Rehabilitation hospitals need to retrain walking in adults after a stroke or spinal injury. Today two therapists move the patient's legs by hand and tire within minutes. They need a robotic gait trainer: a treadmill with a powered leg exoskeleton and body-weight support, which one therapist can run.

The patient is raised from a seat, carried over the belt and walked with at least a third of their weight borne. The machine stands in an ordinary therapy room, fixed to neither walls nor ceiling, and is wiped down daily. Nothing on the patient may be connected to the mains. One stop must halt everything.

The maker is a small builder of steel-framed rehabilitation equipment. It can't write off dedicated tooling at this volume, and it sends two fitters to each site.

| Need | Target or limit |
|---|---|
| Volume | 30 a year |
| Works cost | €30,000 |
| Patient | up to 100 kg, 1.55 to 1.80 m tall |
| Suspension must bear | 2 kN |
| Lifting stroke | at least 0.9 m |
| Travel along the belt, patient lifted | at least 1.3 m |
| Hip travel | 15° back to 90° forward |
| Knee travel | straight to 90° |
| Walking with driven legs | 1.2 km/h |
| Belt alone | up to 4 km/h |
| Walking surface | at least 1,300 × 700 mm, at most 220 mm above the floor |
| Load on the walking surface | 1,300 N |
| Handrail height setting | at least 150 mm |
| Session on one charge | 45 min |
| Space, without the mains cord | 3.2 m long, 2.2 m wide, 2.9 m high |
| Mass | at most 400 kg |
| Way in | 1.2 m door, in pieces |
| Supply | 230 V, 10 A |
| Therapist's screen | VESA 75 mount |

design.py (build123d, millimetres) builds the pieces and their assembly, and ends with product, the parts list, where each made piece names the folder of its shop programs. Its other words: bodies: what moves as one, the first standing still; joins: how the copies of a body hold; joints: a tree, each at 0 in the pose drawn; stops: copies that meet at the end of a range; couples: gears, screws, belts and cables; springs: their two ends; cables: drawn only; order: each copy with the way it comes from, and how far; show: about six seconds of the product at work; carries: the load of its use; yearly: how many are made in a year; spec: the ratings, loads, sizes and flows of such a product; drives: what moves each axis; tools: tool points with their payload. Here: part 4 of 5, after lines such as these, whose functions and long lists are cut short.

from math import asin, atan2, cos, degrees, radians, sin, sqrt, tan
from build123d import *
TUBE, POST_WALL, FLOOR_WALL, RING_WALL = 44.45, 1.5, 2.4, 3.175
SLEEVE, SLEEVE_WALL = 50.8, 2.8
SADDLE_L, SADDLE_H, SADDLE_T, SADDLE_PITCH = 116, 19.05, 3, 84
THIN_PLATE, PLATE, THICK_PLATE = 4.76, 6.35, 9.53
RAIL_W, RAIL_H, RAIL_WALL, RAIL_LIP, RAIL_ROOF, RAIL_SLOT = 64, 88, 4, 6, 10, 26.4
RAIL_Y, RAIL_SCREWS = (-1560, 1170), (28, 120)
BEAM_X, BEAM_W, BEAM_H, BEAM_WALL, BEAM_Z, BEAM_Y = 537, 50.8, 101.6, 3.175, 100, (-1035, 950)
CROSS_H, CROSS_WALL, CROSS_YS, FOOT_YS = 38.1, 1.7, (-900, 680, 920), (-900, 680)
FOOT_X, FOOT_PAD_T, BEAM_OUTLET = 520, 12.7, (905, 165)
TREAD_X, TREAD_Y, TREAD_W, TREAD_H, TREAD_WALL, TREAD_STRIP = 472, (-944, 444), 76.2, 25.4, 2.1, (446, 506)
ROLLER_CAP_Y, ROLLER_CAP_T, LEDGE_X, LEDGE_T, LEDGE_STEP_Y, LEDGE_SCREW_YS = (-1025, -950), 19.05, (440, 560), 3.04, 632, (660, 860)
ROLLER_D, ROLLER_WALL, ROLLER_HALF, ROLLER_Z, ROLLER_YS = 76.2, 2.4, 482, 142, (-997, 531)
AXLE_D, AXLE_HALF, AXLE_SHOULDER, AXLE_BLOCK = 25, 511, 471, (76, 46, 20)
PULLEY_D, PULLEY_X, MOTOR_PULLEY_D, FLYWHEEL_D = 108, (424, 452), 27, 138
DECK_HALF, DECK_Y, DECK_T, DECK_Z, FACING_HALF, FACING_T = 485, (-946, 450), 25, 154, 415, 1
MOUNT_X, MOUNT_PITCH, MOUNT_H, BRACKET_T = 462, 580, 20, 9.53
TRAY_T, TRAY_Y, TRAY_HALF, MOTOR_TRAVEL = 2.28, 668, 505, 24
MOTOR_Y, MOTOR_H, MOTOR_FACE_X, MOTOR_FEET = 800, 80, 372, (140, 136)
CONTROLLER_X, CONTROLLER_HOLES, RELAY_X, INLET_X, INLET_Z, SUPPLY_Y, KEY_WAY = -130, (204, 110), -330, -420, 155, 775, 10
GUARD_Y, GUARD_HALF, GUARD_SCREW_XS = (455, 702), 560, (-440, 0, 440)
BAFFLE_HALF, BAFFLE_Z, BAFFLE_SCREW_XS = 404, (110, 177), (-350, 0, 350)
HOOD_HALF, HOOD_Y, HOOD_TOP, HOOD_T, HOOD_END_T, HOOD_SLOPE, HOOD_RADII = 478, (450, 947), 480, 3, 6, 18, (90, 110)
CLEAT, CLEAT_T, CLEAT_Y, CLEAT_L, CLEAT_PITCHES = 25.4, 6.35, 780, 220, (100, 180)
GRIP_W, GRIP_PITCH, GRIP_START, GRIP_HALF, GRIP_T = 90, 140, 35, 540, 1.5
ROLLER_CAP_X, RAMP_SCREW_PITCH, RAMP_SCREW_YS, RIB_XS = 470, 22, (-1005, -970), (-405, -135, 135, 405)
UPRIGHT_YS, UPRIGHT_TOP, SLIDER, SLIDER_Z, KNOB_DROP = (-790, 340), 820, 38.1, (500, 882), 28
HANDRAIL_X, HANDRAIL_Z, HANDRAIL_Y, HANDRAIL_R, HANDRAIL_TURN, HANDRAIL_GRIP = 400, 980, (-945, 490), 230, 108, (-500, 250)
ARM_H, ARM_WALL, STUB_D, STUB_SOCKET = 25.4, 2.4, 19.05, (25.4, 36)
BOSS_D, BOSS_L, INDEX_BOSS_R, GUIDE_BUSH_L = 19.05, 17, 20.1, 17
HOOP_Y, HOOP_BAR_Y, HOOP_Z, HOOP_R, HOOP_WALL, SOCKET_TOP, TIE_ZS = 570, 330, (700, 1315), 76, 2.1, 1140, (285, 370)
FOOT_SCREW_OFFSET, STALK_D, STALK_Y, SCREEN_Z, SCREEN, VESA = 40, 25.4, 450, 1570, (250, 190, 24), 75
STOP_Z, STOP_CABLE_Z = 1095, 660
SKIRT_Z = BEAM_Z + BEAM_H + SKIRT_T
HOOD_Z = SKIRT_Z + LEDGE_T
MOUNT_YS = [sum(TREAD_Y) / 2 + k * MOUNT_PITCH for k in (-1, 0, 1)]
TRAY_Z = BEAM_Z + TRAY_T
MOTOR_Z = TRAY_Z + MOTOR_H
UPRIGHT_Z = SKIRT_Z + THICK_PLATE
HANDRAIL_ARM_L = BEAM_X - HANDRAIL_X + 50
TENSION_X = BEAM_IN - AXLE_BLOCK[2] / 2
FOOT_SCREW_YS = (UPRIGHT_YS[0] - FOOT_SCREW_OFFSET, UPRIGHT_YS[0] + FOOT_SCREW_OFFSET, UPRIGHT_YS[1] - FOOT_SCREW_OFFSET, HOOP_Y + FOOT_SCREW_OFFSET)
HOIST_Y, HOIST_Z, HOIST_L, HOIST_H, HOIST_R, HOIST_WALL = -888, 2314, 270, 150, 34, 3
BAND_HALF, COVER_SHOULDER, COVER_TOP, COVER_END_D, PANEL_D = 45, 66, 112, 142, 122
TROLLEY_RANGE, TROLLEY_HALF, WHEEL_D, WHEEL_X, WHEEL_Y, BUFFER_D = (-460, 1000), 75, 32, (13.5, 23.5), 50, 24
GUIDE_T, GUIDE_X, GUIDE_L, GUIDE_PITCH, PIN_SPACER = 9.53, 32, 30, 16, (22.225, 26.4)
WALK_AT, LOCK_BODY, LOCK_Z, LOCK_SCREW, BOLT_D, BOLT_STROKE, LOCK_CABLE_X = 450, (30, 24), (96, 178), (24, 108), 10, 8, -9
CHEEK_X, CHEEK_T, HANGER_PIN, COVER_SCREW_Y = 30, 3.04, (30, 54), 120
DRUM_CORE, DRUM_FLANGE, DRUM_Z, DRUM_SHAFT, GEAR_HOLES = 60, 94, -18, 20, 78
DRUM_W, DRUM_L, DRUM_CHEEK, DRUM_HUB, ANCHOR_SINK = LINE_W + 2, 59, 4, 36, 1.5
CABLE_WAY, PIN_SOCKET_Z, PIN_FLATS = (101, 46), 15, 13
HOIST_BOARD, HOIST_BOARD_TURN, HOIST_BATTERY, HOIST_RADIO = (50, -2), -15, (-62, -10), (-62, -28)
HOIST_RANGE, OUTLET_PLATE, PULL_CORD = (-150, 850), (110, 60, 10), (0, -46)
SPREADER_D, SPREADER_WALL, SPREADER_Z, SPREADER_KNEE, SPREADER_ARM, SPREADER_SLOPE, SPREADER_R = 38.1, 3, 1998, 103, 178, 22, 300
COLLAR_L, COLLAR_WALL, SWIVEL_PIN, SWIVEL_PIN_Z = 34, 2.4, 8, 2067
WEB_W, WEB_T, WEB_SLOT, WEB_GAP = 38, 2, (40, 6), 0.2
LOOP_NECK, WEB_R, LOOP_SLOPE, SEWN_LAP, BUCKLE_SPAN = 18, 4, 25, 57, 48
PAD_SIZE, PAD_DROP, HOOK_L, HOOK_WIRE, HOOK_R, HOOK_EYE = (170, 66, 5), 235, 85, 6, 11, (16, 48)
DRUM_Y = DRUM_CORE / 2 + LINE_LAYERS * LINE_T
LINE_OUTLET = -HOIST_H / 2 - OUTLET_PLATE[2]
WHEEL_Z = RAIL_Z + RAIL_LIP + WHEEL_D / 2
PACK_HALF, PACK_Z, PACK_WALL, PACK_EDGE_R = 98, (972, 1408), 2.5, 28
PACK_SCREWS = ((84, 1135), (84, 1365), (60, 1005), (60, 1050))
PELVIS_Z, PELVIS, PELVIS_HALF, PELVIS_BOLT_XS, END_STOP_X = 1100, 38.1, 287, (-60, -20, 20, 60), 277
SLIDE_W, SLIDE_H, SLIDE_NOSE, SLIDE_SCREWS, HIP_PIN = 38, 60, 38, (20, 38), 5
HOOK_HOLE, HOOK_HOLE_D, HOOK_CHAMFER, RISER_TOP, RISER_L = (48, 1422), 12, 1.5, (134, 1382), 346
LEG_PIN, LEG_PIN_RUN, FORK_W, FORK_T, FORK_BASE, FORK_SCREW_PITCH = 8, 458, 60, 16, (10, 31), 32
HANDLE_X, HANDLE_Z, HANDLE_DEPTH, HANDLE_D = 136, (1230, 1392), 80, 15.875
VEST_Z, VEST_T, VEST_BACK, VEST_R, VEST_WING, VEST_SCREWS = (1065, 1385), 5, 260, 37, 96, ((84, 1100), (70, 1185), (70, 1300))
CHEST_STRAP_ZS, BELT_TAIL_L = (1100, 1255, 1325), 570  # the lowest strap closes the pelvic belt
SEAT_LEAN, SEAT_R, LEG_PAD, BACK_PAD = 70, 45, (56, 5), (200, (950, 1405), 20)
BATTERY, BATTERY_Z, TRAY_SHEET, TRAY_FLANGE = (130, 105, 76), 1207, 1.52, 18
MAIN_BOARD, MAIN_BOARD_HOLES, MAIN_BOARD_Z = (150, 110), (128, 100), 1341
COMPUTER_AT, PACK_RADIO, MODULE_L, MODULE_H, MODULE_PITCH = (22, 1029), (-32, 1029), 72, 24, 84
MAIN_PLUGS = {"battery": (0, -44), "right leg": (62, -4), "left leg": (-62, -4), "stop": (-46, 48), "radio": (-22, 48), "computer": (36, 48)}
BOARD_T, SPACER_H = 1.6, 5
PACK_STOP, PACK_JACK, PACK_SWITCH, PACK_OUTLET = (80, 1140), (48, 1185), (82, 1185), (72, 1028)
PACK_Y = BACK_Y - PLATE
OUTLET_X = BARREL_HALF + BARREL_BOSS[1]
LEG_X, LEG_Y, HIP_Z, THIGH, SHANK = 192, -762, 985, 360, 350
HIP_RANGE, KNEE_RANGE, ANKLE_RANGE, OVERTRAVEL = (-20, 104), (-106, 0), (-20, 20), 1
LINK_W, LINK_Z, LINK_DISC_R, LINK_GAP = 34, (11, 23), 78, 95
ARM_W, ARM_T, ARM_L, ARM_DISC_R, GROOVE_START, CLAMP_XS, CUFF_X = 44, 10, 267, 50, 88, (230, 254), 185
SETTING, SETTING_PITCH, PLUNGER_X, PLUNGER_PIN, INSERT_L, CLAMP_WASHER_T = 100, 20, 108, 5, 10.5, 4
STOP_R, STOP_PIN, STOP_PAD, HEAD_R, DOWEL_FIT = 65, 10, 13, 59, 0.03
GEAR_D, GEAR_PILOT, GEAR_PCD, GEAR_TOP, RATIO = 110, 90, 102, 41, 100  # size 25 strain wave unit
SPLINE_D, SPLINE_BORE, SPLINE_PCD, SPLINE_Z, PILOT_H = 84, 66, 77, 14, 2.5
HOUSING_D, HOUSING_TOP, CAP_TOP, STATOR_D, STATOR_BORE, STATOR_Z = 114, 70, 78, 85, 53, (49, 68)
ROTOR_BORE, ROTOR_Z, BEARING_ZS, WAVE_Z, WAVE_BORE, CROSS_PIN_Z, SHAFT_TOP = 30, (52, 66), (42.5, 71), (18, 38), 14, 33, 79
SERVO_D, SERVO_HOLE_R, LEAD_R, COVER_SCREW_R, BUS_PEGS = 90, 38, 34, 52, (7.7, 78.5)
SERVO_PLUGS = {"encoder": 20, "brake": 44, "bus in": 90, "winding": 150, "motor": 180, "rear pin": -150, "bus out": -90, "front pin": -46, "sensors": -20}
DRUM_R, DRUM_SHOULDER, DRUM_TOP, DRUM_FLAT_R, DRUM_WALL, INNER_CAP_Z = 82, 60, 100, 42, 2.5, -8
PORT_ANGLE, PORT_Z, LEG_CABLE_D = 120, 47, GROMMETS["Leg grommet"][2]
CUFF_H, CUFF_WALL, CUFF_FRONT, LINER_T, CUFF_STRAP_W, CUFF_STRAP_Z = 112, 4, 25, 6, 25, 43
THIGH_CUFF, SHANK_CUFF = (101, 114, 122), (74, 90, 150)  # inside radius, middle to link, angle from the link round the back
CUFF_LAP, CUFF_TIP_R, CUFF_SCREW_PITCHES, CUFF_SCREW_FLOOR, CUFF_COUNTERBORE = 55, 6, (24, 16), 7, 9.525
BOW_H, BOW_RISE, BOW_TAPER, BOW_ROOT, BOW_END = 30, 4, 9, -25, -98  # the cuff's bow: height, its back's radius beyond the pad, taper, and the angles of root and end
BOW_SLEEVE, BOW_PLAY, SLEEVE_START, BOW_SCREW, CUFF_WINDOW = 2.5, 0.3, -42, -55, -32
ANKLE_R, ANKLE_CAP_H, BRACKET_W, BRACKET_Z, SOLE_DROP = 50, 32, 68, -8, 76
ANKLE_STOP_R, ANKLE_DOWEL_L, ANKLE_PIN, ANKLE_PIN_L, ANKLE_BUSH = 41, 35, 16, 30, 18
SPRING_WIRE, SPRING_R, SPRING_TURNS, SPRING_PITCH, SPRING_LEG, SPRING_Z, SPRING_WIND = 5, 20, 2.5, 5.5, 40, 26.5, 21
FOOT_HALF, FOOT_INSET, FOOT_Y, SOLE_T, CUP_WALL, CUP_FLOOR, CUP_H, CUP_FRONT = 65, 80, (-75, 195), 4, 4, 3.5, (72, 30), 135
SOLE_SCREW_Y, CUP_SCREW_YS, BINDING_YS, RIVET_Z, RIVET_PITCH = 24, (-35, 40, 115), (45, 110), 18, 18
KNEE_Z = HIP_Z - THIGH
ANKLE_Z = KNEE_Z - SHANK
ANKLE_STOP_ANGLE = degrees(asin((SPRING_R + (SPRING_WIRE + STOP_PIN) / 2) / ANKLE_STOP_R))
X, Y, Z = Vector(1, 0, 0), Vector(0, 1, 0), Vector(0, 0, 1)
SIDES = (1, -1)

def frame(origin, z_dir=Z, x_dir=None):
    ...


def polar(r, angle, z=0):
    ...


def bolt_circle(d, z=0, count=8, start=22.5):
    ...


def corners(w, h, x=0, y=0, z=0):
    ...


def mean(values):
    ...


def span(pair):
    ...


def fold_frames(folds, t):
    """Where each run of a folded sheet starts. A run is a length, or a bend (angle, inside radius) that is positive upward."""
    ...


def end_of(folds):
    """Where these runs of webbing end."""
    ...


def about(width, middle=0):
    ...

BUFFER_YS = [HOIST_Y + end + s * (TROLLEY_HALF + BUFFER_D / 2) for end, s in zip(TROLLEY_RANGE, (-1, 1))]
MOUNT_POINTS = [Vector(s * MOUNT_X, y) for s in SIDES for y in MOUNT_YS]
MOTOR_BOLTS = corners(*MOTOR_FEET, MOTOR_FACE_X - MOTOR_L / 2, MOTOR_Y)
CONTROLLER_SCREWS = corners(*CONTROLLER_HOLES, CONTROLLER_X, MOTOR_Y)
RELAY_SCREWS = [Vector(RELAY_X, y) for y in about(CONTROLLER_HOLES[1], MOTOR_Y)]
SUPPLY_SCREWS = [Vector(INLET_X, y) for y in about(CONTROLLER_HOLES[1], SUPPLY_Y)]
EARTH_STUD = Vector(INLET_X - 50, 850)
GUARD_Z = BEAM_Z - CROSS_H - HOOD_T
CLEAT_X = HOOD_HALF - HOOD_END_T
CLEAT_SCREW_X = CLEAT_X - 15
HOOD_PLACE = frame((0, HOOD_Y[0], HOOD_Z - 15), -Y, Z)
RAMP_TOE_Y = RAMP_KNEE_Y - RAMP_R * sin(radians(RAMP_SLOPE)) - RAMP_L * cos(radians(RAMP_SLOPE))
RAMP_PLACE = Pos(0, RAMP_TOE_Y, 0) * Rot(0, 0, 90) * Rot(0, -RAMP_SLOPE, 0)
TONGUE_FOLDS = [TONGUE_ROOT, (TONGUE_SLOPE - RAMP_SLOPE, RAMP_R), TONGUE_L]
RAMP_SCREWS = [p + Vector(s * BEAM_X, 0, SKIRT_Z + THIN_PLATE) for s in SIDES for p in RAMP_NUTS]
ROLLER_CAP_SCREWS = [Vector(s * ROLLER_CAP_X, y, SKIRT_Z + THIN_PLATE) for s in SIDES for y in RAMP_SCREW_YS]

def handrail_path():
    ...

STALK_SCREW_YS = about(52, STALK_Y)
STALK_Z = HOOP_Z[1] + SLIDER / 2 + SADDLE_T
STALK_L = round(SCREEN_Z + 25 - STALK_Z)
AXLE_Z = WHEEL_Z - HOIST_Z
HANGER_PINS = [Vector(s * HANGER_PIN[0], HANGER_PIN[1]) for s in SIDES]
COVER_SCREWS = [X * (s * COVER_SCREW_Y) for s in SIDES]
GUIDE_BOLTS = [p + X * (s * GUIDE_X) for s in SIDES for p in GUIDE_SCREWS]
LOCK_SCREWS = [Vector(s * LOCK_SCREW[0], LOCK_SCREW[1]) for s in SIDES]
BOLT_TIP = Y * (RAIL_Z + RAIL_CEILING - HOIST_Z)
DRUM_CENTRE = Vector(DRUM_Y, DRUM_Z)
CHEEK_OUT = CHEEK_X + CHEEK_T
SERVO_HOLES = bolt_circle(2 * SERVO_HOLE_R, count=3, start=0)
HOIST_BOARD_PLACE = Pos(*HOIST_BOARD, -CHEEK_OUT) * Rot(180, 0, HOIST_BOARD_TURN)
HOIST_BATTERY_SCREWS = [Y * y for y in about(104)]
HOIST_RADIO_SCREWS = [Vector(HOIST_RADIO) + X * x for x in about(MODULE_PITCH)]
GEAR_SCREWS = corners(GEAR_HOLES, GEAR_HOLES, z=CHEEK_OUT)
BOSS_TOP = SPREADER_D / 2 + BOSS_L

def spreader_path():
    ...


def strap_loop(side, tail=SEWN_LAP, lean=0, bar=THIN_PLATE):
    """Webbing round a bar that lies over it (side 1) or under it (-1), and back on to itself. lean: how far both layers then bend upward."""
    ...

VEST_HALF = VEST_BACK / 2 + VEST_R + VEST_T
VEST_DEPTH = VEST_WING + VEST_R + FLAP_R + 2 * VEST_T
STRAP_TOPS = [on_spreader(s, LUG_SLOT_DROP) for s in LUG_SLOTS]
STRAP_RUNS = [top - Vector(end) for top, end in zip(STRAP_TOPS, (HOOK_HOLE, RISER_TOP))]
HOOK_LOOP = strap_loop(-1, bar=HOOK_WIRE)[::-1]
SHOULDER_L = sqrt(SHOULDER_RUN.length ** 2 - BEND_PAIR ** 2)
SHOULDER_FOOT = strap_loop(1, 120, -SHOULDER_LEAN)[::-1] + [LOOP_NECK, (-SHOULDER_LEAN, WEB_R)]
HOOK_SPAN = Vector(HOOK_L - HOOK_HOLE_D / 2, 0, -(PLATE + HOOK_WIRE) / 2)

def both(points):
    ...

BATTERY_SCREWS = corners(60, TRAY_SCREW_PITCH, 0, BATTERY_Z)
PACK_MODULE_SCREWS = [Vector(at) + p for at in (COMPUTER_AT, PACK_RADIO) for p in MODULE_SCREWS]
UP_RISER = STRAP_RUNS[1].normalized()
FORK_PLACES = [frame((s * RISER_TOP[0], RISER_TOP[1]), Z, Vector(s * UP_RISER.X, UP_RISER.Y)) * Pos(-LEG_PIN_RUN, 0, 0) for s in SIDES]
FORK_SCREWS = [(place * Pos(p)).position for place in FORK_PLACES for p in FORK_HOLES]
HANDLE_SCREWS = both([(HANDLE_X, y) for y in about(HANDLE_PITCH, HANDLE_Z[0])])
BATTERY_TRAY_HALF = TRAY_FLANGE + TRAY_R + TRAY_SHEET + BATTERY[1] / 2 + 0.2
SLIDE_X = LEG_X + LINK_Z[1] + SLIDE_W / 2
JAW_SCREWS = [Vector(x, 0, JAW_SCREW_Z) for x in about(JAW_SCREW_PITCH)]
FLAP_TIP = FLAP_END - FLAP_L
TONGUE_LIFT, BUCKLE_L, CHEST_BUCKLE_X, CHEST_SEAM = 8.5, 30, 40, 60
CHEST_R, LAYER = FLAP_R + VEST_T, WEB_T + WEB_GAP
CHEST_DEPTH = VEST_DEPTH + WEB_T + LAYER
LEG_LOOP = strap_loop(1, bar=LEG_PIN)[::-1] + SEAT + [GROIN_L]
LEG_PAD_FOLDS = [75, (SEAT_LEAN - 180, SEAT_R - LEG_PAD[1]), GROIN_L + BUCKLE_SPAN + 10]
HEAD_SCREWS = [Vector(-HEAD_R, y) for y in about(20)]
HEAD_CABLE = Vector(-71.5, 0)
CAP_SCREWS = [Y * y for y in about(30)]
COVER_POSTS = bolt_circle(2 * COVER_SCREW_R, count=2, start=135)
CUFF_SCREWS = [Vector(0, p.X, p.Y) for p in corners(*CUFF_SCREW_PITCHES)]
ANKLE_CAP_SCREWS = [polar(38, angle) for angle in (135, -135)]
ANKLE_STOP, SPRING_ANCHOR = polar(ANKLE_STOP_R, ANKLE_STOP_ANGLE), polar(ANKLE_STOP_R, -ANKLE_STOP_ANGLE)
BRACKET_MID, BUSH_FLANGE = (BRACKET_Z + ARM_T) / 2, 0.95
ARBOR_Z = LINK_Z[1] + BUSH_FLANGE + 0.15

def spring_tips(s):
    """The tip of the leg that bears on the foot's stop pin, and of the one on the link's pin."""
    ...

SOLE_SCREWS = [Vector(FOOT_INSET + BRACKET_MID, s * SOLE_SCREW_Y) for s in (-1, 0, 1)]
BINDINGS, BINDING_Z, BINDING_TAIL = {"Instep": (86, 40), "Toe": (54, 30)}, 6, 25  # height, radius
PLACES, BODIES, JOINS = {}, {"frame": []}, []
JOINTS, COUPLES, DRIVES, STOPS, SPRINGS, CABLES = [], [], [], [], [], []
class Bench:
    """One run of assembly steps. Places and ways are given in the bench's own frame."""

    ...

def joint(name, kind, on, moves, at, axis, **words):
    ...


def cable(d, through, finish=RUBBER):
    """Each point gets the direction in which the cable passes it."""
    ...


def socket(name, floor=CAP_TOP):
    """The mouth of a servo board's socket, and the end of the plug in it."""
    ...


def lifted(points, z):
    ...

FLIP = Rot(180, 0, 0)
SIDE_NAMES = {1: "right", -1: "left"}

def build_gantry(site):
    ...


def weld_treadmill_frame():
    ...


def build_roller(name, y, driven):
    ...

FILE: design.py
def build_treadmill():
    mill = Bench()
    mill.take("treadmill frame", weld_treadmill_frame())
    for k, at in enumerate(Vector(s * FOOT_X, y) for s in SIDES for y in FOOT_YS):
        foot = Bench(at=Pos(at))
        foot.put("Levelling foot")
        foot.put("Foot nut", Pos(0, 0, BEAM_Z - CROSS_H - FOOT_PAD_T - 6), Z)
        mill.take(f"levelling foot {k + 1}", foot, -Z)
    mill.step([mill.copy("Deck mount", Pos(p)) for p in lifted(MOUNT_POINTS, DECK_Z - MOUNT_H)], Z, 100)
    deck = Bench()
    board = deck.put("Deck", Pos(0, 0, DECK_Z))
    deck.put("Deck facing", Pos(0, mean(DECK_Y), DECK_Z + DECK_T), Z, join=("glue", board))
    deck.put("Roller baffle", frame(Y * DECK_Y[1], Y, -X), Y)
    deck.screws("Tapping screw", 4.2, 19, [(x, DECK_Y[1] + HOOD_T, DECK_Z + DECK_T / 2) for x in BAFFLE_SCREW_XS], Y)
    mill.take("deck", deck, Z, 100)
    for name, y, outward in zip(("rear roller", "front roller"), ROLLER_YS, (-1, 1)):
        mill.take(name, build_roller(name, y, outward > 0), Z, 150)
        mill.screws("Cap screw", 8, 50, [(s * TENSION_X, y + outward * AXLE_BLOCK[0] / 2, ROLLER_Z) for s in SIDES], Y * outward)
    mill.put("Walking belt", frame((0, 0, 0), X, Y), in_place="threaded")  # endless: deck and rollers are put through it as they go in

    motor = Bench("flywheel", Pos(MOTOR_FACE_X, MOTOR_Y, MOTOR_Z))
    parts = [motor.copy("Treadmill motor", body="frame"), motor.copy("Treadmill motor shaft")]
    motor.step(parts)
    motor.put("Flywheel", frame((0, 0, 0), X, Y), X, 100)
    motor.screws("Set screw", 6, 12, [(13, 0, 19.5)], Z)
    mill.take("treadmill motor", motor, Z, 200)
    mill.step([mill.copy("Motor washer", frame(p, -Z)) for p in lifted(MOTOR_BOLTS, BEAM_Z)], -Z, 20)
    mill.bolts(20, lifted(MOTOR_BOLTS, TRAY_Z + 5), Z, 5 + TRAY_T + 1.6, "Cap screw")
    mill.put("Drive belt", frame(X * mean(PULLEY_X), X, Y), in_place="threaded")  # endless: it is hung on the front roller before that goes in
    joint("belt motor", "hinge", "frame", "flywheel", (MOTOR_FACE_X, MOTOR_Y, MOTOR_Z), X)
    DRIVES.append({"joint": "belt motor", "by": parts, "rated": 6.5, "peak": 13, "speed": 8000, "brake": False})
    COUPLES.append({"follows": "front roller", "drive": "belt motor", "between": ["Roller pulley-1", "Flywheel-1"], "belt": "Drive belt-1"})
    COUPLES.append({"follows": "rear roller", "drive": "front roller", "between": ["Roller tube-1", "Roller tube-2"], "belt": "Walking belt-1"})

    guard_screws = [(x, FOOT_YS[1], GUARD_Z) for x in GUARD_SCREW_XS]
    mill.rivet_nuts(6, lifted(guard_screws, HOOD_T), -Z, "Cross member-2")
    mill.put("Drive guard", frame((0, GUARD_Y[1], GUARD_Z), Z, -Y), -Z, 200)
    mill.step([mill.copy("Guard washer", frame(p, -Z)) for p in guard_screws], -Z, 20)
    mill.screws("Button screw", 6, 16, lifted(guard_screws, -1.6), -Z)
    mill.put("Motor controller", Pos(CONTROLLER_X, MOTOR_Y, TRAY_Z), Z, 150)
    mill.put("Safety relay", Pos(RELAY_X, MOTOR_Y, TRAY_Z), Z, 150)
    mill.put("Screen supply", Pos(INLET_X, SUPPLY_Y, TRAY_Z), Z, 150)
    mill.put("Earth lug", Pos(EARTH_STUD + Z * TRAY_Z), Z)
    mill.screws("Cap screw", 4, 10, lifted(CONTROLLER_SCREWS + RELAY_SCREWS + SUPPLY_SCREWS, TRAY_Z + 2), Z)
    mill.bolts(10, lifted([EARTH_STUD], TRAY_Z + 1.2), Z, 1.2 + TRAY_T, "Cap screw", 4)
    inlet = mill.put("Mains inlet", frame((INLET_X, BEAM_Y[1], INLET_Z), Y, X), Y, 80)
    mill.screws("Cap screw", 4, 10, [(x, BEAM_Y[1] + 2, INLET_Z) for x in about(68, INLET_X)], Y)
    mill.put("Cord plug", frame((INLET_X - 12, BEAM_Y[1], INLET_Z), Y, X), Y, join=("press", inlet))  # plugged in and latched
    for s in SIDES:
        for y, way in zip(BEAM_Y, (-Y, Y)):
            mill.put("Beam plug", frame((s * BEAM_X, y, BEAM_Z + BEAM_H / 2), way, X), way, join=("press", f"Side beam-{1 + (s < 0)}"))
        mill.put(f"{SIDE_NAMES[s].title()} skirt", Pos(0, 0, SKIRT_Z), Z, 200)
        fit_handrail(mill, s)
        fit_tread(mill, s)
    fit_hoop(mill)
    hood = Bench()
    skin = hood.put("Hood", HOOD_PLACE)
    for x, way in ((CLEAT_X, X), (-HOOD_HALF, -X)):
        hood.put("Hood end", frame(X * x, X, Y), way, join=("glue", skin))
    mill.take("hood", hood, Z, 150)
    for s in SIDES:
        mill.screws("Button screw", 5, 12, [(s * HOOD_HALF, y, HOOD_Z + 15) for y in about(CLEAT_PITCHES[1], CLEAT_Y)], X * s)

    ramp = Bench()
    sheet = ramp.put("Ramp", RAMP_PLACE)
    for x in RIB_XS:
        ramp.put("Ramp rib", frame((x - THIN_PLATE / 2, RAMP_TOE_Y, 0), X, Y), -Z, join=("weld", sheet))
    for k in range(3):
        ramp.put("Ramp strip", RAMP_PLACE * Pos(GRIP_START + GRIP_W / 2 + k * GRIP_PITCH, 0, THIN_PLATE), Z, join=("glue", sheet))
    ramp.put("Tongue strip", RAMP_PLACE * fold_frames(TONGUE_FOLDS, THIN_PLATE)[2] * Pos(GRIP_W / 2 + 1, 0, THIN_PLATE), Z, join=("glue", sheet))
    ramp.step([ramp.copy("Roller cap", Pos(s * ROLLER_CAP_X, 0, SKIRT_Z)) for s in SIDES], -Z)
    ramp.screws("Button screw", 6, 20, ROLLER_CAP_SCREWS, Z)
    mill.take("ramp", ramp, Z, 100)
    mill.screws("Button screw", 6, 16, RAMP_SCREWS, Z)
    return mill


def fit_tread(mill, s):
    """Treads, ledges, hood and ramp go on after the uprights: they alone come off to change the deck or a belt."""
    bench = Bench(at=frame((s * TREAD_X, mean(TREAD_Y), DECK_Z + DECK_T + TREAD_H / 2), Z, X * s))
    tread = bench.put("Tread")
    bench.put("Tread strip", Pos(0, 0, TREAD_H / 2), Z, join=("glue", tread))
    for way in (Y, -Y):
        bench.put("Tread plug", frame(way * (span(TREAD_Y) / 2), way, X), way, join=("press", tread))
    mill.take(f"{SIDE_NAMES[s]} tread", bench, Z)
    seats = [Vector(s * MOUNT_X, y, DECK_Z + DECK_T) for y in MOUNT_YS]
    mill.screws("Button screw", 8, 35, lifted(seats, TREAD_WALL), Z, travel=70)
    for p in lifted(seats, TREAD_H):
        mill.grommet("Blind grommet", p, Z, tread)
    bench, cleat_screws = Bench(), [(s * CLEAT_SCREW_X, y, HOOD_Z) for y in about(CLEAT_PITCHES[0], CLEAT_Y)]
    bench.rivet_nuts(6, cleat_screws, Z, bench.put("Hood ledge", frame(Z * (HOOD_Z - LEDGE_T / 2), Z * s, X * s)))
    bench.put("Hood cleat", frame((s * CLEAT_X, CLEAT_Y, HOOD_Z), Z, Y * s), Z)
    bench.screws("Button screw", 6, 16, lifted(cleat_screws, CLEAT_T), Z)
    mill.take(f"{SIDE_NAMES[s]} hood ledge", bench, Z)
    mill.screws("Button screw", 6, 16, [(s * BEAM_X, y, HOOD_Z) for y in LEDGE_SCREW_YS], Z)

def index_seat(x, y, top):
    return frame((x, y - INDEX_BOSS_R, top - KNOB_DROP), -Y)


def fit_handrail(mill, s):
    side, line, uprights = SIDE_NAMES[s], Pos(s * BEAM_X, 0, 0), []
    for end, y in zip(("Rear", "Front"), UPRIGHT_YS):
        jig = Bench(at=line)
        base = jig.put(f"{end} upright base", Pos(0, 0, SKIRT_Z))
        upright = jig.put("Upright", Pos(0, y, 0), Z, join=("weld", base))
        jig.put("Index boss", index_seat(0, y, UPRIGHT_TOP), -Y, 20, join=("weld", upright))
        if end == "Front":
            tube = jig.put("Hoop socket", Pos(0, HOOP_Y, 0), Z, join=("weld", base))
            jig.put("Index boss", index_seat(0, HOOP_Y, SOCKET_TOP), -Y, 20, join=("weld", tube))
            for z in TIE_ZS:
                jig.put("Upright tie", frame((-PLATE / 2, (y + HOOP_Y) / 2, z), X, Y), X, join=("weld", upright, tube))
            jig.grommet("Tube grommet", (0, HOOP_Y - TUBE / 2, STOP_CABLE_Z), -Y, tube)
        mill.take(f"{side} {end.lower()} upright", jig, Z)
        uprights.append(upright)
    mill.screws("Hex bolt", 10, 30, [(s * BEAM_X, y, UPRIGHT_Z) for y in FOOT_SCREW_YS], Z)
    if s > 0:
        mill.put("Belt remote", Pos(BEAM_X, UPRIGHT_YS[1], UPRIGHT_TOP - 50), Z, 200, join=("clamp", upright))
        station = [mill.copy("Stop station", Pos(BEAM_X, HOOP_Y, STOP_Z) * Rot(0, 0, -15)), mill.copy("Stop button", frame(Vector(BEAM_X, HOOP_Y, STOP_Z) + polar(62, -15), polar(1, -15)))]
        mill.step(station, Z, 120)
        JOINS.extend([[station[0], tube, "clamp"], [*station, "press"]])  # the button slides and latches in its station
    for host, y, top in zip((*uprights, tube), (*UPRIGHT_YS, HOOP_Y), (UPRIGHT_TOP, UPRIGHT_TOP, SOCKET_TOP)):
        mill.put("Guide bush", line * Pos(0, y, top), Z, 30, join=("press", host))

    arm_top = SLIDER_Z[1] + ARM_H
    for end, y in zip(("rear", "front"), UPRIGHT_YS):
        jig, place = Bench(), Pos(s * (BEAM_X + HANDRAIL_X) / 2, y, arm_top - ARM_H / 2)
        arm = jig.put("Handrail arm", place)
        jig.put("Stub socket", frame((s * HANDRAIL_X, y, arm_top), Z, X * -s), Z, join=("weld", arm))
        jig.put("Handrail slider", Pos(s * BEAM_X, y, 0), -Z, join=("weld", arm))
        for way in (X, -X):  # once the arm is coated
            jig.put("Arm plug", place * frame(way * (HANDRAIL_ARM_L / 2), way, Y), way, 30, join=("press", arm))
        mill.take(f"{side} {end} arm", jig, Z, 400)
        mill.put("Index pin", index_seat(s * BEAM_X, y, UPRIGHT_TOP) * Pos(0, 0, BOSS_L), -Y, 30)
    # A knob draws each stub against the inner wall of its socket.
    socket_r = STUB_SOCKET[0] / 2
    jig = Bench(at=Pos(s * (HANDRAIL_X - socket_r + SLEEVE_WALL + STUB_D / 2), 0, HANDRAIL_Z))
    rail = jig.put("Handrail")
    for y in UPRIGHT_YS:
        jig.put("Handrail stub", Pos(0, y, arm_top - HANDRAIL_Z), -Z, join=("weld", rail))
    jig.put("Handrail grip", frame(Y * HANDRAIL_GRIP[0], Y), join=("glue", rail), in_place="wound")
    plug_ends(jig, "Handrail plug", rail, Location(), handrail_path())
    mill.take(f"{side} handrail", jig, Z)
    mill.step([mill.copy("Rail knob", frame((s * (HANDRAIL_X - socket_r), y, arm_top + STUB_SOCKET[1] / 2), X * -s)) for y in UPRIGHT_YS], X * -s, 30)


def plug_ends(bench, plug, tube, place, path):
    for at, way in ((path[0] @ 0, -(path[0] % 0)), (path[-1] @ 1, path[-1] % 1)):
        spot = place * frame(at, way)
        bench.put(plug, spot, Plane(spot).z_dir, 30, join=("press", tube))


def fit_hoop(mill):
    hoop = mill.put("Front hoop", way=Z, travel=500)
    mill.rivet_nuts(6, [(BEAM_X, y, STALK_Z - SADDLE_T) for y in STALK_SCREW_YS], Z, hoop)
    mill.put("Hoop grip", frame((-400, HOOP_BAR_Y, HOOP_Z[1]), X), join=("glue", hoop), in_place="wound")
    for s in SIDES:
        mill.put("Index pin", index_seat(s * BEAM_X, HOOP_Y, SOCKET_TOP) * Pos(0, 0, BOSS_L), -Y, 30)
    jig, face = Bench(), frame((BEAM_X, STALK_Y - STALK_D / 2, SCREEN_Z), -Y, X)
    saddle = jig.put("Stalk saddle", frame((BEAM_X, STALK_Y, STALK_Z), -Z, Y))
    stalk = jig.put("Screen stalk", Pos(BEAM_X, STALK_Y, STALK_Z), Z, join=("weld", saddle))
    jig.put("Screen plate", face, -Y, join=("weld", stalk))
    jig.put("Stalk plug", Pos(BEAM_X, STALK_Y, STALK_Z + STALK_L), Z, join=("press", stalk))
    mill.take("screen stalk", jig, Z)
    mill.screws("Button screw", 6, 10, [(BEAM_X, y, STALK_Z) for y in STALK_SCREW_YS], Z)
    mill.step([mill.copy("Screen", face * Pos(0, 0, CHEEK_T)), mill.copy("Screen glass", face * Pos(0, 0, CHEEK_T + SCREEN[2] - 1))], -Y)
    JOINS.append(["Screen glass-1", "Screen-1", "glue"])
    mill.screws("Cap screw", 4, 10, [(face * Pos(p)).position for p in corners(VESA, VESA)], Y)


HOIST_PLACE = frame((0, HOIST_Y, HOIST_Z), X, Y)


def build_hoist():
    hoist = Bench("trolley", HOIST_PLACE)
    plate = hoist.put("Trolley plate", Pos(0, 0, -PLATE / 2))
    for x in about(2 * WHEEL_Y):
        hoist.put("Trolley axle", Pos(x, AXLE_Z, 0), Z, join=("press", plate))
        for s in SIDES:
            hoist.put("Trolley wheel", frame((x, AXLE_Z, s * WHEEL_X[0]), Z * s), Z * s, 30)
            hoist.put("Wheel clip", frame((x, AXLE_Z, s * (WHEEL_X[1] + 0.2)), Z * s, -Y), Y, 30)
    hoist.step([hoist.copy("Trolley guide", Pos(s * GUIDE_X, 0, z)) for s in SIDES for z in (PLATE / 2, -PLATE / 2 - GUIDE_T)], -Y, 30)
    hoist.bolts(35, lifted(GUIDE_BOLTS, PLATE / 2 + GUIDE_T), Z, PLATE + 2 * GUIDE_T, "Cap screw", 4)
    lock = [hoist.copy("Trolley lock"), hoist.copy("Trolley bolt", frame(BOLT_TIP, Y), "trolley bolt")]
    hoist.step(lock, Z, 40)
    hoist.screws("Cap screw", 5, 10, lifted(LOCK_SCREWS, PLATE / 2 + 3), Z)
    hoist.put("Hoist band", way=-Y, travel=100)

    winch = Bench("trolley", HOIST_PLACE * Pos(DRUM_CENTRE))
    cheek = winch.put("Gear cheek", Pos(Z * CHEEK_X - DRUM_CENTRE))
    for p in both([CABLE_WAY]):
        winch.grommet("Edge grommet", p + Z * CHEEK_X - DRUM_CENTRE, -Z, cheek)

    def spacers(bench, s, origin=Vector()):
        bench.step([bench.copy("Pin spacer", frame(p - origin + Z * (s * PLATE / 2), Z * s, X * p.X)) for p in HANGER_PINS], -Z, 80)

    def pin_screws(bench, s, origin=Vector()):
        seats = [p - origin + Z * (s * CHEEK_OUT) for p in HANGER_PINS]
        bench.step([bench.copy("Pin washer", frame(p, Z * s)) for p in seats], Z * s, 20)
        bench.screws("Button screw", 8, 16, lifted(seats, 2 * s), Z * s)

    winch.step([winch.copy("Load pin", Pos(p - DRUM_CENTRE)) for p in HANGER_PINS], -Z)
    pin_screws(winch, 1, DRUM_CENTRE)
    spacers(winch, 1, DRUM_CENTRE)
    parts = [winch.copy("Hoist gearmotor"), winch.copy("Hoist shaft", body="drum")]
    winch.step(parts, Z, 100)
    winch.screws("Button screw", 6, 10, lifted(GEAR_SCREWS, -CHEEK_T), -Z)
    winch.put("Drum key", way=X, travel=20, body="drum")
    drum = winch.put("Drum", way=-Z, travel=100, body="drum")
    winch.screws("Countersunk screw", 8, 16, [X * (ANCHOR_SINK - DRUM_CORE / 2)], -X, "drum")
    hoist.take("winch", winch, Z, 120)
    spacers(hoist, -1)
    idle = Bench("trolley", HOIST_PLACE)
    cheek = idle.put("Hoist cheek", Pos(0, 0, -CHEEK_OUT))
    for p in both([CABLE_WAY]):
        idle.grommet("Edge grommet", p - Z * CHEEK_X, Z, cheek)
    idle.put("Drum bush", Pos(DRUM_CENTRE - Z * CHEEK_OUT) * FLIP, -Z, join=("press", cheek))
    idle.put("Hoist battery", Pos(*HOIST_BATTERY, -CHEEK_OUT) * FLIP, -Z)
    idle.screws("Cap screw", 3, 6, [p + Vector(*HOIST_BATTERY, -CHEEK_OUT - 2) for p in HOIST_BATTERY_SCREWS], -Z)
    idle.put("Radio stop", Pos(*HOIST_RADIO, -CHEEK_X) * Rot(0, 0, 90), Z)
    idle.screws("Cap screw", 4, 8, lifted(HOIST_RADIO_SCREWS, 2 - CHEEK_X), Z)
    idle.board("Servo board", HOIST_BOARD_PLACE, SERVO_HOLES, 10)
    hoist.take("hoist electrics", idle, -Z)
    pin_screws(hoist, -1)
    for s, turn in zip(SIDES, (Location(), Rot(0, 180, 0))):
        lid = Bench("trolley", HOIST_PLACE * turn)
        cover = lid.put("Hoist cover")
        lid.put("Hoist panel", Pos(0, 0, COVER_TOP - 2), Z, join=("glue", cover))
        lid.panel_part("Hoist socket", 12, Z * COVER_TOP, Z, 2)
        hoist.take(f"{SIDE_NAMES[s]} hoist cover", lid, Z * s, 100)
        hoist.screws("Tapping screw", 4.2, 19, lifted(COVER_SCREWS, s * (CHEEK_OUT + 3)), Z * s, travel=100)

    per_degree = radians(DRUM_Y)
    joint("trolley", "slide", "frame", "trolley", (0, HOIST_Y, WHEEL_Z), Y, range=list(TROLLEY_RANGE), after={"winch": -100})
    joint("trolley lock", "slide", "trolley", "trolley bolt", hoist.point(BOLT_TIP), Z, range=[0, BOLT_STROKE], after={"winch": -100, "trolley": WALK_AT})
    STOPS.extend({"joint": "trolley lock", "at": end, "between": lock[::-1]} for end in (0, BOLT_STROKE))
    DRIVES.append({"joint": "trolley lock", "by": lock, "rated": 10, "peak": 20, "speed": 100, "brake": False})
    joint("winch", "hinge", "trolley", "drum", hoist.point(DRUM_CENTRE), X, range=[round(end / per_degree) for end in HOIST_RANGE])
    joint("hoist", "cord", "trolley", "swivel eye", hoist.point(Y * LINE_OUTLET), (0, 0, -1), range=list(HOIST_RANGE))
    COUPLES.append({"follows": "hoist", "drive": "winch", "ratio": per_degree, "drum": drum})
    DRIVES.append({"joint": "winch", "by": parts, "rated": 75, "peak": 110, "speed": 81, "brake": True})
    return hoist


PACK_PLACE = frame((0, PACK_Y, 0), -Y, X)


def build_spreader():
    bench = Bench("trunk", frame((0, HOIST_Y, 0), -Y, X))
    middle = Y * SPREADER_Z
    bar = bench.put("Spreader", Pos(middle))
    collar = bench.put("Spreader collar", frame(middle + Vector(-COLLAR_L / 2, (TUBE - SPREADER_D) / 2 - COLLAR_WALL), X, Y), join=("weld", bar), along=bar)
    bench.put("Spreader boss", frame(middle + Y * (SPREADER_D / 2), Y), Y, join=("weld", collar))
    for turn in (Location(), Rot(0, 180, 0)):
        bench.put("Spreader lug", turn * Pos(STRAP_TOPS[0] - Z * (THIN_PLATE / 2)), -Y, join=("weld", bar))
    plug_ends(bench, "Spreader plug", bar, Pos(middle), spreader_path())
    seat = frame(middle + Y * BOSS_TOP, Y, X)
    bench.step([bench.copy("Swivel stud", seat), bench.copy("Swivel eye", seat, "swivel eye")], Y)
    joint("swivel", "hinge", "swivel eye", "trunk", (0, HOIST_Y, SPREADER_Z + BOSS_TOP + 9), Z)
    return bench


def leg_frame(s, z):
    return frame((s * LEG_X, LEG_Y, z), X * s, -Z)


def link_place(s, z=mean(LINK_Z)):
    """The flat links serve both legs: the left ones are turned over."""
    return Pos(0, 0, z) * (Location() if s > 0 else FLIP)


def build_drive(name, s, z, link, fixed, moving, joint_range):
    at, rotor = leg_frame(s, z), f"{name} rotor"
    spindle = Bench(rotor, at)
    shaft = spindle.put("Rotor shaft")
    magnets = spindle.put("Rotor", way=Z, join=("glue", shaft))
    spindle.put("Encoder magnet", Pos(0, 0, SHAFT_TOP - 2.5), Z, join=("glue", shaft))
    for size, height, way in zip(("6802", "6801"), BEARING_ZS, (-Z, Z)):
        JOINS.append([spindle.bearing(size, Pos(0, 0, height), way, 40, rotor, fixed)[0], shaft, "press"])
    motor = Bench(fixed, at)
    housing = motor.put("Motor housing")
    stator = motor.put("Stator", way=Z, join=("glue", housing))
    motor.take(rotor, spindle, Z, 80)
    motor.put("Bearing spring", Pos(0, 0, BEARING_ZS[1] + 5), Z)
    motor.put("Motor end cap", way=Z)
    wave = motor.put("Wave generator", way=-Z, body=rotor)
    motor.put("Cross pin", frame((-12, 0, CROSS_PIN_Z), X), X, 80, rotor, join=("press", shaft))

    drive = Bench(fixed, at)
    drive.put(link, link_place(s))
    gear = [drive.copy("Flexspline"), drive.copy("Circular spline", body=moving)]
    drive.step(gear, Z)
    drive.take(f"{name} motor", motor, Z)
    drive.screws("Cap screw", 4, 65, bolt_circle(GEAR_PCD, CAP_TOP), Z)
    drive.board("Servo board", Pos(0, 0, CAP_TOP), SERVO_HOLES)
    output = Bench(moving, at)
    arm = output.put("Output link")
    pin = output.put("Stop pin", Pos(STOP_R, 0, 0), Z, join=("press", arm))
    output.put("Stop pad", Pos(STOP_R, 0, LINK_Z[0] + 0.5), Z, join=("press", pin))
    output.step([output.copy("Thread insert", Pos(x, 0, 0)) for x in CLAMP_XS], -Z, 20)
    output.put("Joint encoder scale", way=-Z, join=("glue", arm))
    drive.take(f"{name} output", output, -Z)
    drive.screws("Cap screw", 4, 25, bolt_circle(SPLINE_PCD), -Z, moving)
    drive.put("Joint encoder head", way=-Z)
    drive.screws("Cap screw", 3, 12, lifted(HEAD_SCREWS, LINK_Z[0] - 7), -Z)
    drive.put("Inner cap", way=-Z, body=moving)
    drive.screws("Countersunk screw", 4, 14, lifted(CAP_SCREWS, INNER_CAP_Z), -Z, moving)
    cover = drive.put("Drive cover", way=Z, travel=100)
    for ahead in SIDES:
        out = polar(1, ahead * s * PORT_ANGLE)
        drive.grommet("Sensor grommet" if ahead < 0 and z == KNEE_Z else "Leg grommet", out * DRUM_R + Z * PORT_Z, out, cover)
    drive.screws("Cap screw", 4, 10, lifted(COVER_POSTS, CAP_TOP + 3), Z, travel=40)

    centre = drive.point(Z * 30)
    joint(name, "hinge", fixed, moving, centre, X, range=list(joint_range))
    joint(rotor, "hinge", fixed, rotor, centre, X)
    COUPLES.append({"follows": rotor, "drive": name, "ratio": RATIO + 1, "between": [wave, gear[1]], "unit": True})
    DRIVES.append({"joint": name, "by": [stator, magnets], "rated": 67, "peak": 120, "speed": 175, "brake": False})
    under = CAP_TOP + SPACER_H / 2
    for y in (-2.2, 0, 2.2):
        cable(2, drive.route((-LEAD_R, y, STATOR_Z[1]), (-LEAD_R, y, CAP_TOP - 3), (-LEAD_R - 7, y, under), (-58, y, under - 1.2), (-65.5, y, under + 3), *[p + Y * y for p in socket("motor")[::-1]]))
    rim = [polar(r, SERVO_PLUGS["winding"] + aside, z) for r, aside, z in ((38, 19, under), (57, 14, under), (63, 5, under + 4))]
    cable(1.5, drive.route((2.4 - LEAD_R, 2, STATOR_Z[1]), (2.4 - LEAD_R, 2, CAP_TOP - 2), *rim, *socket("winding")[::-1]))
    round_the_motor = [polar(67, angle, z) for angle, z in ((170, 42), (140, 38), (110, 36), (80, 44), (50, 64), (30, 78))]
    cable(2.5, drive.route((-HEAD_R - 7, 0, 6), HEAD_CABLE + Z * 12, HEAD_CABLE + Z * 24, *round_the_motor, *socket("encoder")[::-1]))
    return drive


def build_foot(s, shank, foot):
    side = SIDE_NAMES[s]
    shoe = Bench(foot, Pos(s * (LEG_X - FOOT_INSET), LEG_Y, ANKLE_Z - SOLE_DROP))
    flat = lambda top, t: Pos(0, 0, top - t) if s > 0 else Pos(0, 0, top) * Rot(0, 180, 0)
    plate = shoe.put("Footplate", flat(0, THICK_PLATE))
    cup = shoe.put("Heel cup", way=Z)
    shoe.screws("Countersunk screw", 4, 12, [(0, y, CUP_FLOOR) for y in CUP_SCREW_YS], Z)
    shoe.put("Sensor insole", Pos(0, 0, CUP_FLOOR), Z, 100, join=("glue", cup))
    for (name, (height, _)), y in zip(BINDINGS.items(), BINDING_YS):
        shoe.buckled(name, *[frame((k * FOOT_HALF, y, BINDING_Z), X * k, Z) for k in (s, -s)], frame((0, y, BINDING_Z + height + WEB_T), Z, X * s))
        for way in (X, -X):
            shoe.step([shoe.copy("Strap rivet", frame(way * (FOOT_HALF + WEB_T) + Vector(0, along, RIVET_Z), way)) for along in about(RIVET_PITCH, y)], way, 15)

    ankle = Bench(foot, leg_frame(s, ANKLE_Z))
    handed = lambda p, z: Pos(p.X, s * p.Y, z)
    bracket = ankle.put("Foot bracket", link_place(s, BRACKET_MID))
    pin = ankle.put("Ankle dowel", handed(ANKLE_STOP, SPRING_Z + SPRING_WIRE - ANKLE_DOWEL_L), Z, join=("press", bracket))
    ankle.take(f"{side} shoe", shoe, X, 30)
    ankle.screws("Button screw", 6, 25, [(SOLE_DROP + THICK_PLATE, p.Y, p.X - FOOT_INSET) for p in SOLE_SCREWS], X)
    ankle.put("Sole", ankle.at.inverse() * shoe.at * flat(-THICK_PLATE, SOLE_T), X, join=("glue", plate))
    eye = Bench(shank, ankle.at)
    link = eye.put("Ankle link", link_place(s))
    for z, way in zip(LINK_Z, (-Z, Z)):
        eye.put("Ankle bush", frame(Z * z, way), way, 20, join=("press", link))
    eye.put("Ankle dowel", handed(SPRING_ANCHOR, LINK_Z[0] + 0.5), Z, join=("press", link))
    ankle.put("Thrust disc", Rot(0, 0, s * ANKLE_STOP_ANGLE), Z)
    ankle.take(f"{side} ankle link", eye, Z)
    ankle.put("Arbor washer", Pos(0, 0, LINK_Z[1]), Z, body=shank)
    spring = ankle.put(f"{side.title()} ankle spring", way=Z, body=shank)
    ankle.put("Spring arbor", Pos(0, 0, ARBOR_Z), Z)
    ankle.put("Ankle pin", Pos(0, 0, ARM_T + ANKLE_PIN_L), Z)
    SPRINGS.append({"copy": spring, **{end: [body, ankle.point(tip)] for end, body, tip in zip(("to", "from"), (foot, shank), spring_tips(s))}})
    ankle.put("Ankle cap", Pos(0, 0, LINK_Z[1]), Z, body=shank)
    ankle.screws("Cap screw", 4, 10, lifted(ANKLE_CAP_SCREWS, LINK_Z[1] + 3), Z, shank, 40)
    joint(f"{side} ankle", "hinge", shank, foot, ankle.point(Z * mean(LINK_Z)), X, range=list(ANKLE_RANGE), after={"winch": -150})
    STOPS.extend({"joint": f"{side} ankle", "at": end, "between": [pin, link]} for end in ANKLE_RANGE)
    return ankle


def build_leg(s):
    side = SIDE_NAMES[s]
    thigh, shank, foot = (f"{side} {part}" for part in ("thigh", "shank", "foot"))
    leg, out = Bench(thigh), X * s

    def clamp(joint_z, body):
        seats = [Vector(s * (LEG_X + LINK_Z[1]), LEG_Y, joint_z - x) for x in CLAMP_XS]
        leg.step([leg.copy("Clamp washer", frame(p, out), body) for p in seats], out, 20)
        leg.screws("Cap screw", 8, 25, [p + out * CLAMP_WASHER_T for p in seats], out, body, locked=False)

    leg.take(f"{side} hip", build_drive(f"{side} hip", s, HIP_Z, "Hip bracket", "trunk", thigh, HIP_RANGE))
    leg.take(f"{side} knee", build_drive(f"{side} knee", s, KNEE_Z, "Knee link", thigh, shank, KNEE_RANGE), out, 120)
    clamp(HIP_Z, thigh)
    leg.put("Thigh plunger", leg_frame(s, HIP_Z) * Pos(PLUNGER_X, 0, LINK_Z[1]), out, 30)
    leg.take(foot, build_foot(s, shank, foot), out, 200)
    clamp(KNEE_Z, shank)
    for limb, body, (r, reach, back), z in (("Thigh", thigh, THIGH_CUFF, HIP_Z - CUFF_X), ("Shank", shank, SHANK_CUFF, KNEE_Z - CUFF_X)):
        at = Pos(s * (LEG_X - reach), LEG_Y, z) * Rot(0, 0 if s > 0 else 180, 0)
        bench, radial = Bench(body, at), polar(1, BOW_SCREW)
        bench.put(f"{limb} bow")
        cuff = bench.put(f"{limb} cuff", way=-X, travel=2 * r, turn={"at": bench.point((0, 0, 0)), "axis": bench.way(-Z), "angle": CUFF_FRONT - BOW_END + 5})
        bench.screws("Countersunk screw", 4, 14, [radial * r], -radial)
        leg.take(f"{side} {limb.lower()} cuff", bench, -out, 20)
        leg.screws("Cap screw", 5, 16, [(at * Pos(p + X * (reach - CUFF_SCREW_FLOOR))).position for p in CUFF_SCREWS], -out, body)
        start = 4 - back
        leg.put(f"{limb} liner", at * frame(polar(r - LINER_T, start), polar(1, start), polar(1, start + 90)) * Pos(-1, 0, 0), Y, 150, body, join=("glue", cuff))  # on self-adhesive hook tape, to come out for washing
        for dz in about(2 * CUFF_STRAP_Z):
            leg.put(f"{limb} strap", at * Rot(0, 0, CUFF_LAP) * frame(polar(r + CUFF_WALL, 0, dz), X, Y) * Pos(-1, 0, 0), body=body, join=("glue", cuff), in_place="wound")  # held by self-adhesive hook tape
    return leg


def riser_place(s):
    """At a riser's top, in the pack's frame: x runs up the riser and z forward from the vest."""
    return frame((s * RISER_TOP[0], RISER_TOP[1], -PLATE - VEST_DEPTH), -Z, Vector(s * UP_RISER.X, UP_RISER.Y))


def build_harness():
    """Every buckle hangs in a sewn loop. Gives the bench, and each riser's upper and lower buckle."""
    harness, buckles = Bench("trunk", PACK_PLACE), {}
    vest = harness.put("Vest", Pos(FLAP_TIP, 0, -PLATE - VEST_DEPTH))
    for s in SIDES:
        bench = Bench("trunk", PACK_PLACE * riser_place(s))
        buckles[s] = [bench.copy("Harness buckle", frame((x, 0, WEB_T), Z, way)) for x, way in ((BUCKLE_SPAN / 2, -X), (-RISER_L - BUCKLE_SPAN / 2, X))]
        bench.step(buckles[s])
        riser = bench.put("Riser", Pos(-RISER_L, 0, 0) * end_of(strap_loop(1)[::-1]).inverse(), join=("tie", *buckles[s]), in_place="threaded")
        harness.take(f"{SIDE_NAMES[s]} riser", bench, -Z)
        JOINS.append([riser, vest, "sew"])
    front = -PLATE - CHEST_DEPTH
    for k, height in enumerate(CHEST_STRAP_ZS, 1):
        start = lambda s: frame((s * VEST_HALF, height, front + CHEST_R + CHEST_SEAM), X * s, -Z)
        bench = Bench("trunk", PACK_PLACE)
        buckle = bench.put("Harness buckle", frame((CHEST_BUCKLE_X, height, front - WEB_T), -Z, X))
        strap = bench.put("Chest strap", start(1), join=("tie", buckle), in_place="threaded")
        harness.take(f"chest strap {k}", bench, -Z, 100)
        tongue = harness.put("Chest tongue", start(-1), join=("tie", buckle), in_place="threaded")
        JOINS.extend([half, vest, "sew"] for half in (strap, tongue))
    harness.put("Belt tail", frame((0, CHEST_STRAP_ZS[0] + (WEB_W - BELT_TAIL_L) / 2, front), Z, -Y), -Y, join=("sew", "Chest tongue-1"))
    harness.put("Waist strap", frame((VEST_HALF + WEB_T, CHEST_STRAP_ZS[1] + WEB_W / 2, front + 53), X, -Y), X, join=("sew", "Chest strap-2"))
    return harness, buckles


def build_exoskeleton():
    trunk = Bench("trunk", PACK_PLACE)
    trunk.put("Backplate")
    beam = trunk.put("Pelvis beam", frame((0, PELVIS_Z, PELVIS / 2), Y, X), Z)
    trunk.bolts(55, [(x, PELVIS_Z, -PLATE) for x in PELVIS_BOLT_XS], -Z, PLATE + PELVIS, "Button screw")
    trunk.put("Battery", Pos(0, BATTERY_Z, 0), Z, 100)
    trunk.put("Battery clamp", frame((0, BATTERY_Z - BATTERY_TRAY_HALF, 0), Z, Y), Z, 100)
    trunk.screws("Cap screw", 4, 8, lifted(BATTERY_SCREWS, TRAY_SHEET), Z, travel=100)
    trunk.put("Gait computer", Pos(*COMPUTER_AT), Z)
    trunk.put("Radio stop", Pos(*PACK_RADIO), Z)
    trunk.screws("Cap screw", 4, 8, lifted(PACK_MODULE_SCREWS, 2), Z, travel=60)
    trunk.board("Main board", Pos(0, MAIN_BOARD_Z, 0), corners(*MAIN_BOARD_HOLES))
    forks = [trunk.put("Strap fork", place, Z) for place in FORK_PLACES]
    trunk.screws("Countersunk screw", 6, 20, lifted(FORK_SCREWS, -PLATE), -Z)
    for name, screws in (("Upper pack shell", PACK_SCREWS[:2]), ("Lower pack shell", PACK_SCREWS[2:])):
        bench = Bench("trunk", PACK_PLACE)
        shell = bench.put(name)
        for p in both(screws):
            bench.put("Shell insert", frame(p, -Z), -Z, 20, join=("press", shell))
        if name.startswith("Upper"):
            for part, d, (depth, height) in (("Pack stop button", 16, PACK_STOP), ("Charge socket", 12, PACK_JACK), ("Power switch", 12, PACK_SWITCH)):
                bench.panel_part(part, d, (-PACK_HALF, height, depth), -X, PACK_WALL)
        else:
            for s in SIDES:
                bench.grommet("Leg grommet", (s * OUTLET_X, *PACK_OUTLET[::-1]), X * s, shell)
        trunk.take(name.lower(), bench, Z, 200)
        trunk.screws("Countersunk screw", 4, 14, lifted(both(screws), -PLATE), -Z)
    for s in SIDES:
        bench = Bench("trunk", PACK_PLACE * Pos(s * HANDLE_X, HANDLE_Z[0], 0))
        handle = bench.put("Handle", way=Z, join=("weld", bench.put("Handle foot")))
        if s > 0:
            bench.put("Hoist hand control", frame(Z * 38, Y, X), join=("clamp", handle), along=handle)  # its clip springs on from the side
        bench.put("Handle grip", frame((0, span(HANDLE_Z), HANDLE_DEPTH), Y), Y, 140, join=("press", handle))
        trunk.take(f"{SIDE_NAMES[s]} handle", bench, Z, 150)
    trunk.screws("Countersunk screw", 6, 12, lifted(HANDLE_SCREWS, -PLATE), -Z)
    for s in SIDES:
        collar = Bench("trunk", PACK_PLACE * Pos(s * SLIDE_X, PELVIS_Z, 0))
        slide = collar.put("Hip slide", frame((0, 0, 0), -X, Z), join=("clamp", beam))
        collar.step([collar.copy("Thread insert", frame(p - Y * (SLIDE_H / 2), Y)) for p in JAW_SCREWS], -Y, 20)
        trunk.take(f"{SIDE_NAMES[s]} hip slide", collar, X * s, 120)
        trunk.put("Pelvis plug", frame((s * PELVIS_HALF, PELVIS_Z, PELVIS / 2), X * s, Y), X * s, join=("press", beam))
        trunk.screws("Cap screw", 4, 8, [(s * END_STOP_X, PELVIS_Z + PELVIS / 2, PELVIS / 2)], Y)
        trunk.screws("Cap screw", 8, 60, [p + Vector(s * SLIDE_X, PELVIS_Z + SLIDE_H / 2) for p in JAW_SCREWS], Y, locked=False)
        trunk.take(f"{SIDE_NAMES[s]} leg", build_leg(s), -Z, 100)
        trunk.screws("Cap screw", 6, 50, [(s * (SLIDE_X + SLIDE_W / 2), PELVIS_Z + p.Y, p.X) for p in corners(*SLIDE_SCREWS, -SLIDE_NOSE / 2)], X * s)
        for y in about(SLIDE_SCREWS[1], PELVIS_Z):
            trunk.put("Hip pin", frame((s * (LEG_X + LINK_Z[0]), y, -SLIDE_NOSE / 2), X * s), X * s, 70, join=("press", slide, f"Hip bracket-{1 + (s < 0)}"))

    harness, buckles = build_harness()
    trunk.take("harness", harness, -Z, 300)
    trunk.step([trunk.copy("Vest washer", frame(p, -Z)) for p in lifted(both(VEST_SCREWS), -PLATE - VEST_T)], -Z, 20)
    trunk.screws("Button screw", 5, 12, lifted(both(VEST_SCREWS), -PLATE - VEST_T - 1.2), -Z)
    trunk.put("Back pad", frame((0, mean(BACK_PAD[1]), -PLATE - VEST_T), -Z, X), -Z, 40, join=("glue", "Vest-1"))  # on hook tape, to come out for cleaning
    for s, fork, seat in zip(SIDES, forks, FORK_PLACES):
        bench = Bench("trunk", PACK_PLACE * riser_place(s) * Pos(-RISER_L - BUCKLE_SPAN, 0, 0) * end_of(LEG_LOOP).inverse())
        strap = bench.put("Leg strap")
        bench.put("Leg pad", end_of(LEG_LOOP[:-2]) * Pos(-LEG_PAD_FOLDS[0], 0, -LEG_PAD[1]), join=("sew", strap), in_place="threaded")
        trunk.take(f"{SIDE_NAMES[s]} leg strap", bench, in_place="threaded")
        head = seat * frame((0, -s * FORK_W / 2, FORK_T / 2), Y * -s, Z)
        pin = trunk.put("Strap pin", head, Plane(head).z_dir, FORK_W + 12, join=("snap", fork))
        JOINS.extend([strap, end, "tie"] for end in (pin, buckles[s][1]))

    trunk.take("spreader", build_spreader(), Y)
    for s in SIDES:
        lug = f"Spreader lug-{1 + (s < 0)}"
        back = frame((s * HOOK_HOLE[0], HOOK_HOLE[1], -PLATE), Z, Vector(s * STRAP_RUNS[0].X, STRAP_RUNS[0].Y))
        bearing = back * frame((HOOK_HOLE_D / 2, 0, PLATE / 2), HOOK_SPAN.cross(Y), HOOK_SPAN)
        hook = trunk.put("Snap hook", bearing, join=("linked", "Backplate-1"), in_place="opened")
        # Each strap is looped through its slots; one loop is held by an adjuster, the other is sewn with a box stitch: "tie"
        strap = trunk.put("Back strap", back * Pos(HOOK_L, 0, 0) * end_of(HOOK_LOOP).inverse(), join=("tie", lug, hook), in_place="threaded")
        trunk.put("Strap adjuster", back * Pos(HOOK_L + 50, 0, 0), join=("clamp", strap), along=strap)
        place = riser_place(s) * Pos(BUCKLE_SPAN, 0, 0) * end_of(SHOULDER_FOOT[:-2]).inverse()
        strap = trunk.put("Shoulder strap", place, join=("tie", lug, buckles[s][0]), in_place="threaded")
        for face in SIDES:
            under = strap
            for layer in range(2):
                spot = place * end_of(SHOULDER_FOOT) * frame((SHOULDER_L - PAD_DROP, 0, WEB_T / 2 + face * (WEB_T / 2 + layer * PAD_SIZE[2])), Z * face, X)
                under = trunk.put("Strap pad", spot, Plane(spot).z_dir, join=("sew", under))
    return trunk


def build_all():
    site = Bench()
    site.take("treadmill", build_treadmill())
    gantry = Bench()
    build_gantry(gantry)
    gantry.take("hoist", build_hoist(), -Y, 900)
    for y, end in zip(BUFFER_YS, TROLLEY_RANGE):
        way, travel = (Y, RAIL_Y[1] - y) if end > 0 else (-Y, y - RAIL_Y[0])
        buffer = gantry.put("Rail buffer", frame((RAIL_WALL - RAIL_W / 2, y, WHEEL_Z), X), way, travel + BUFFER_D)
        gantry.bolts(80, [(RAIL_W / 2, y, WHEEL_Z)], X, RAIL_W)
        STOPS.append({"joint": "trolley", "at": end, "between": ["Trolley plate-1", buffer]})
    gantry.steps += [site.steps[0], {"put": ["@treadmill"], "path": [[0, 0, 60], [0, -2800, 0]]}]
    gantry.take("exoskeleton", build_exoskeleton(), path=[[0, 0, 60], [0, -1200, 0]])
    return gantry.steps


ORDER = build_all()


def main_socket(name):
    return [Vector(MAIN_PLUGS[name]) + Vector(0, MAIN_BOARD_Z, SPACER_H + BOARD_T + z) for z in (4, 22)]
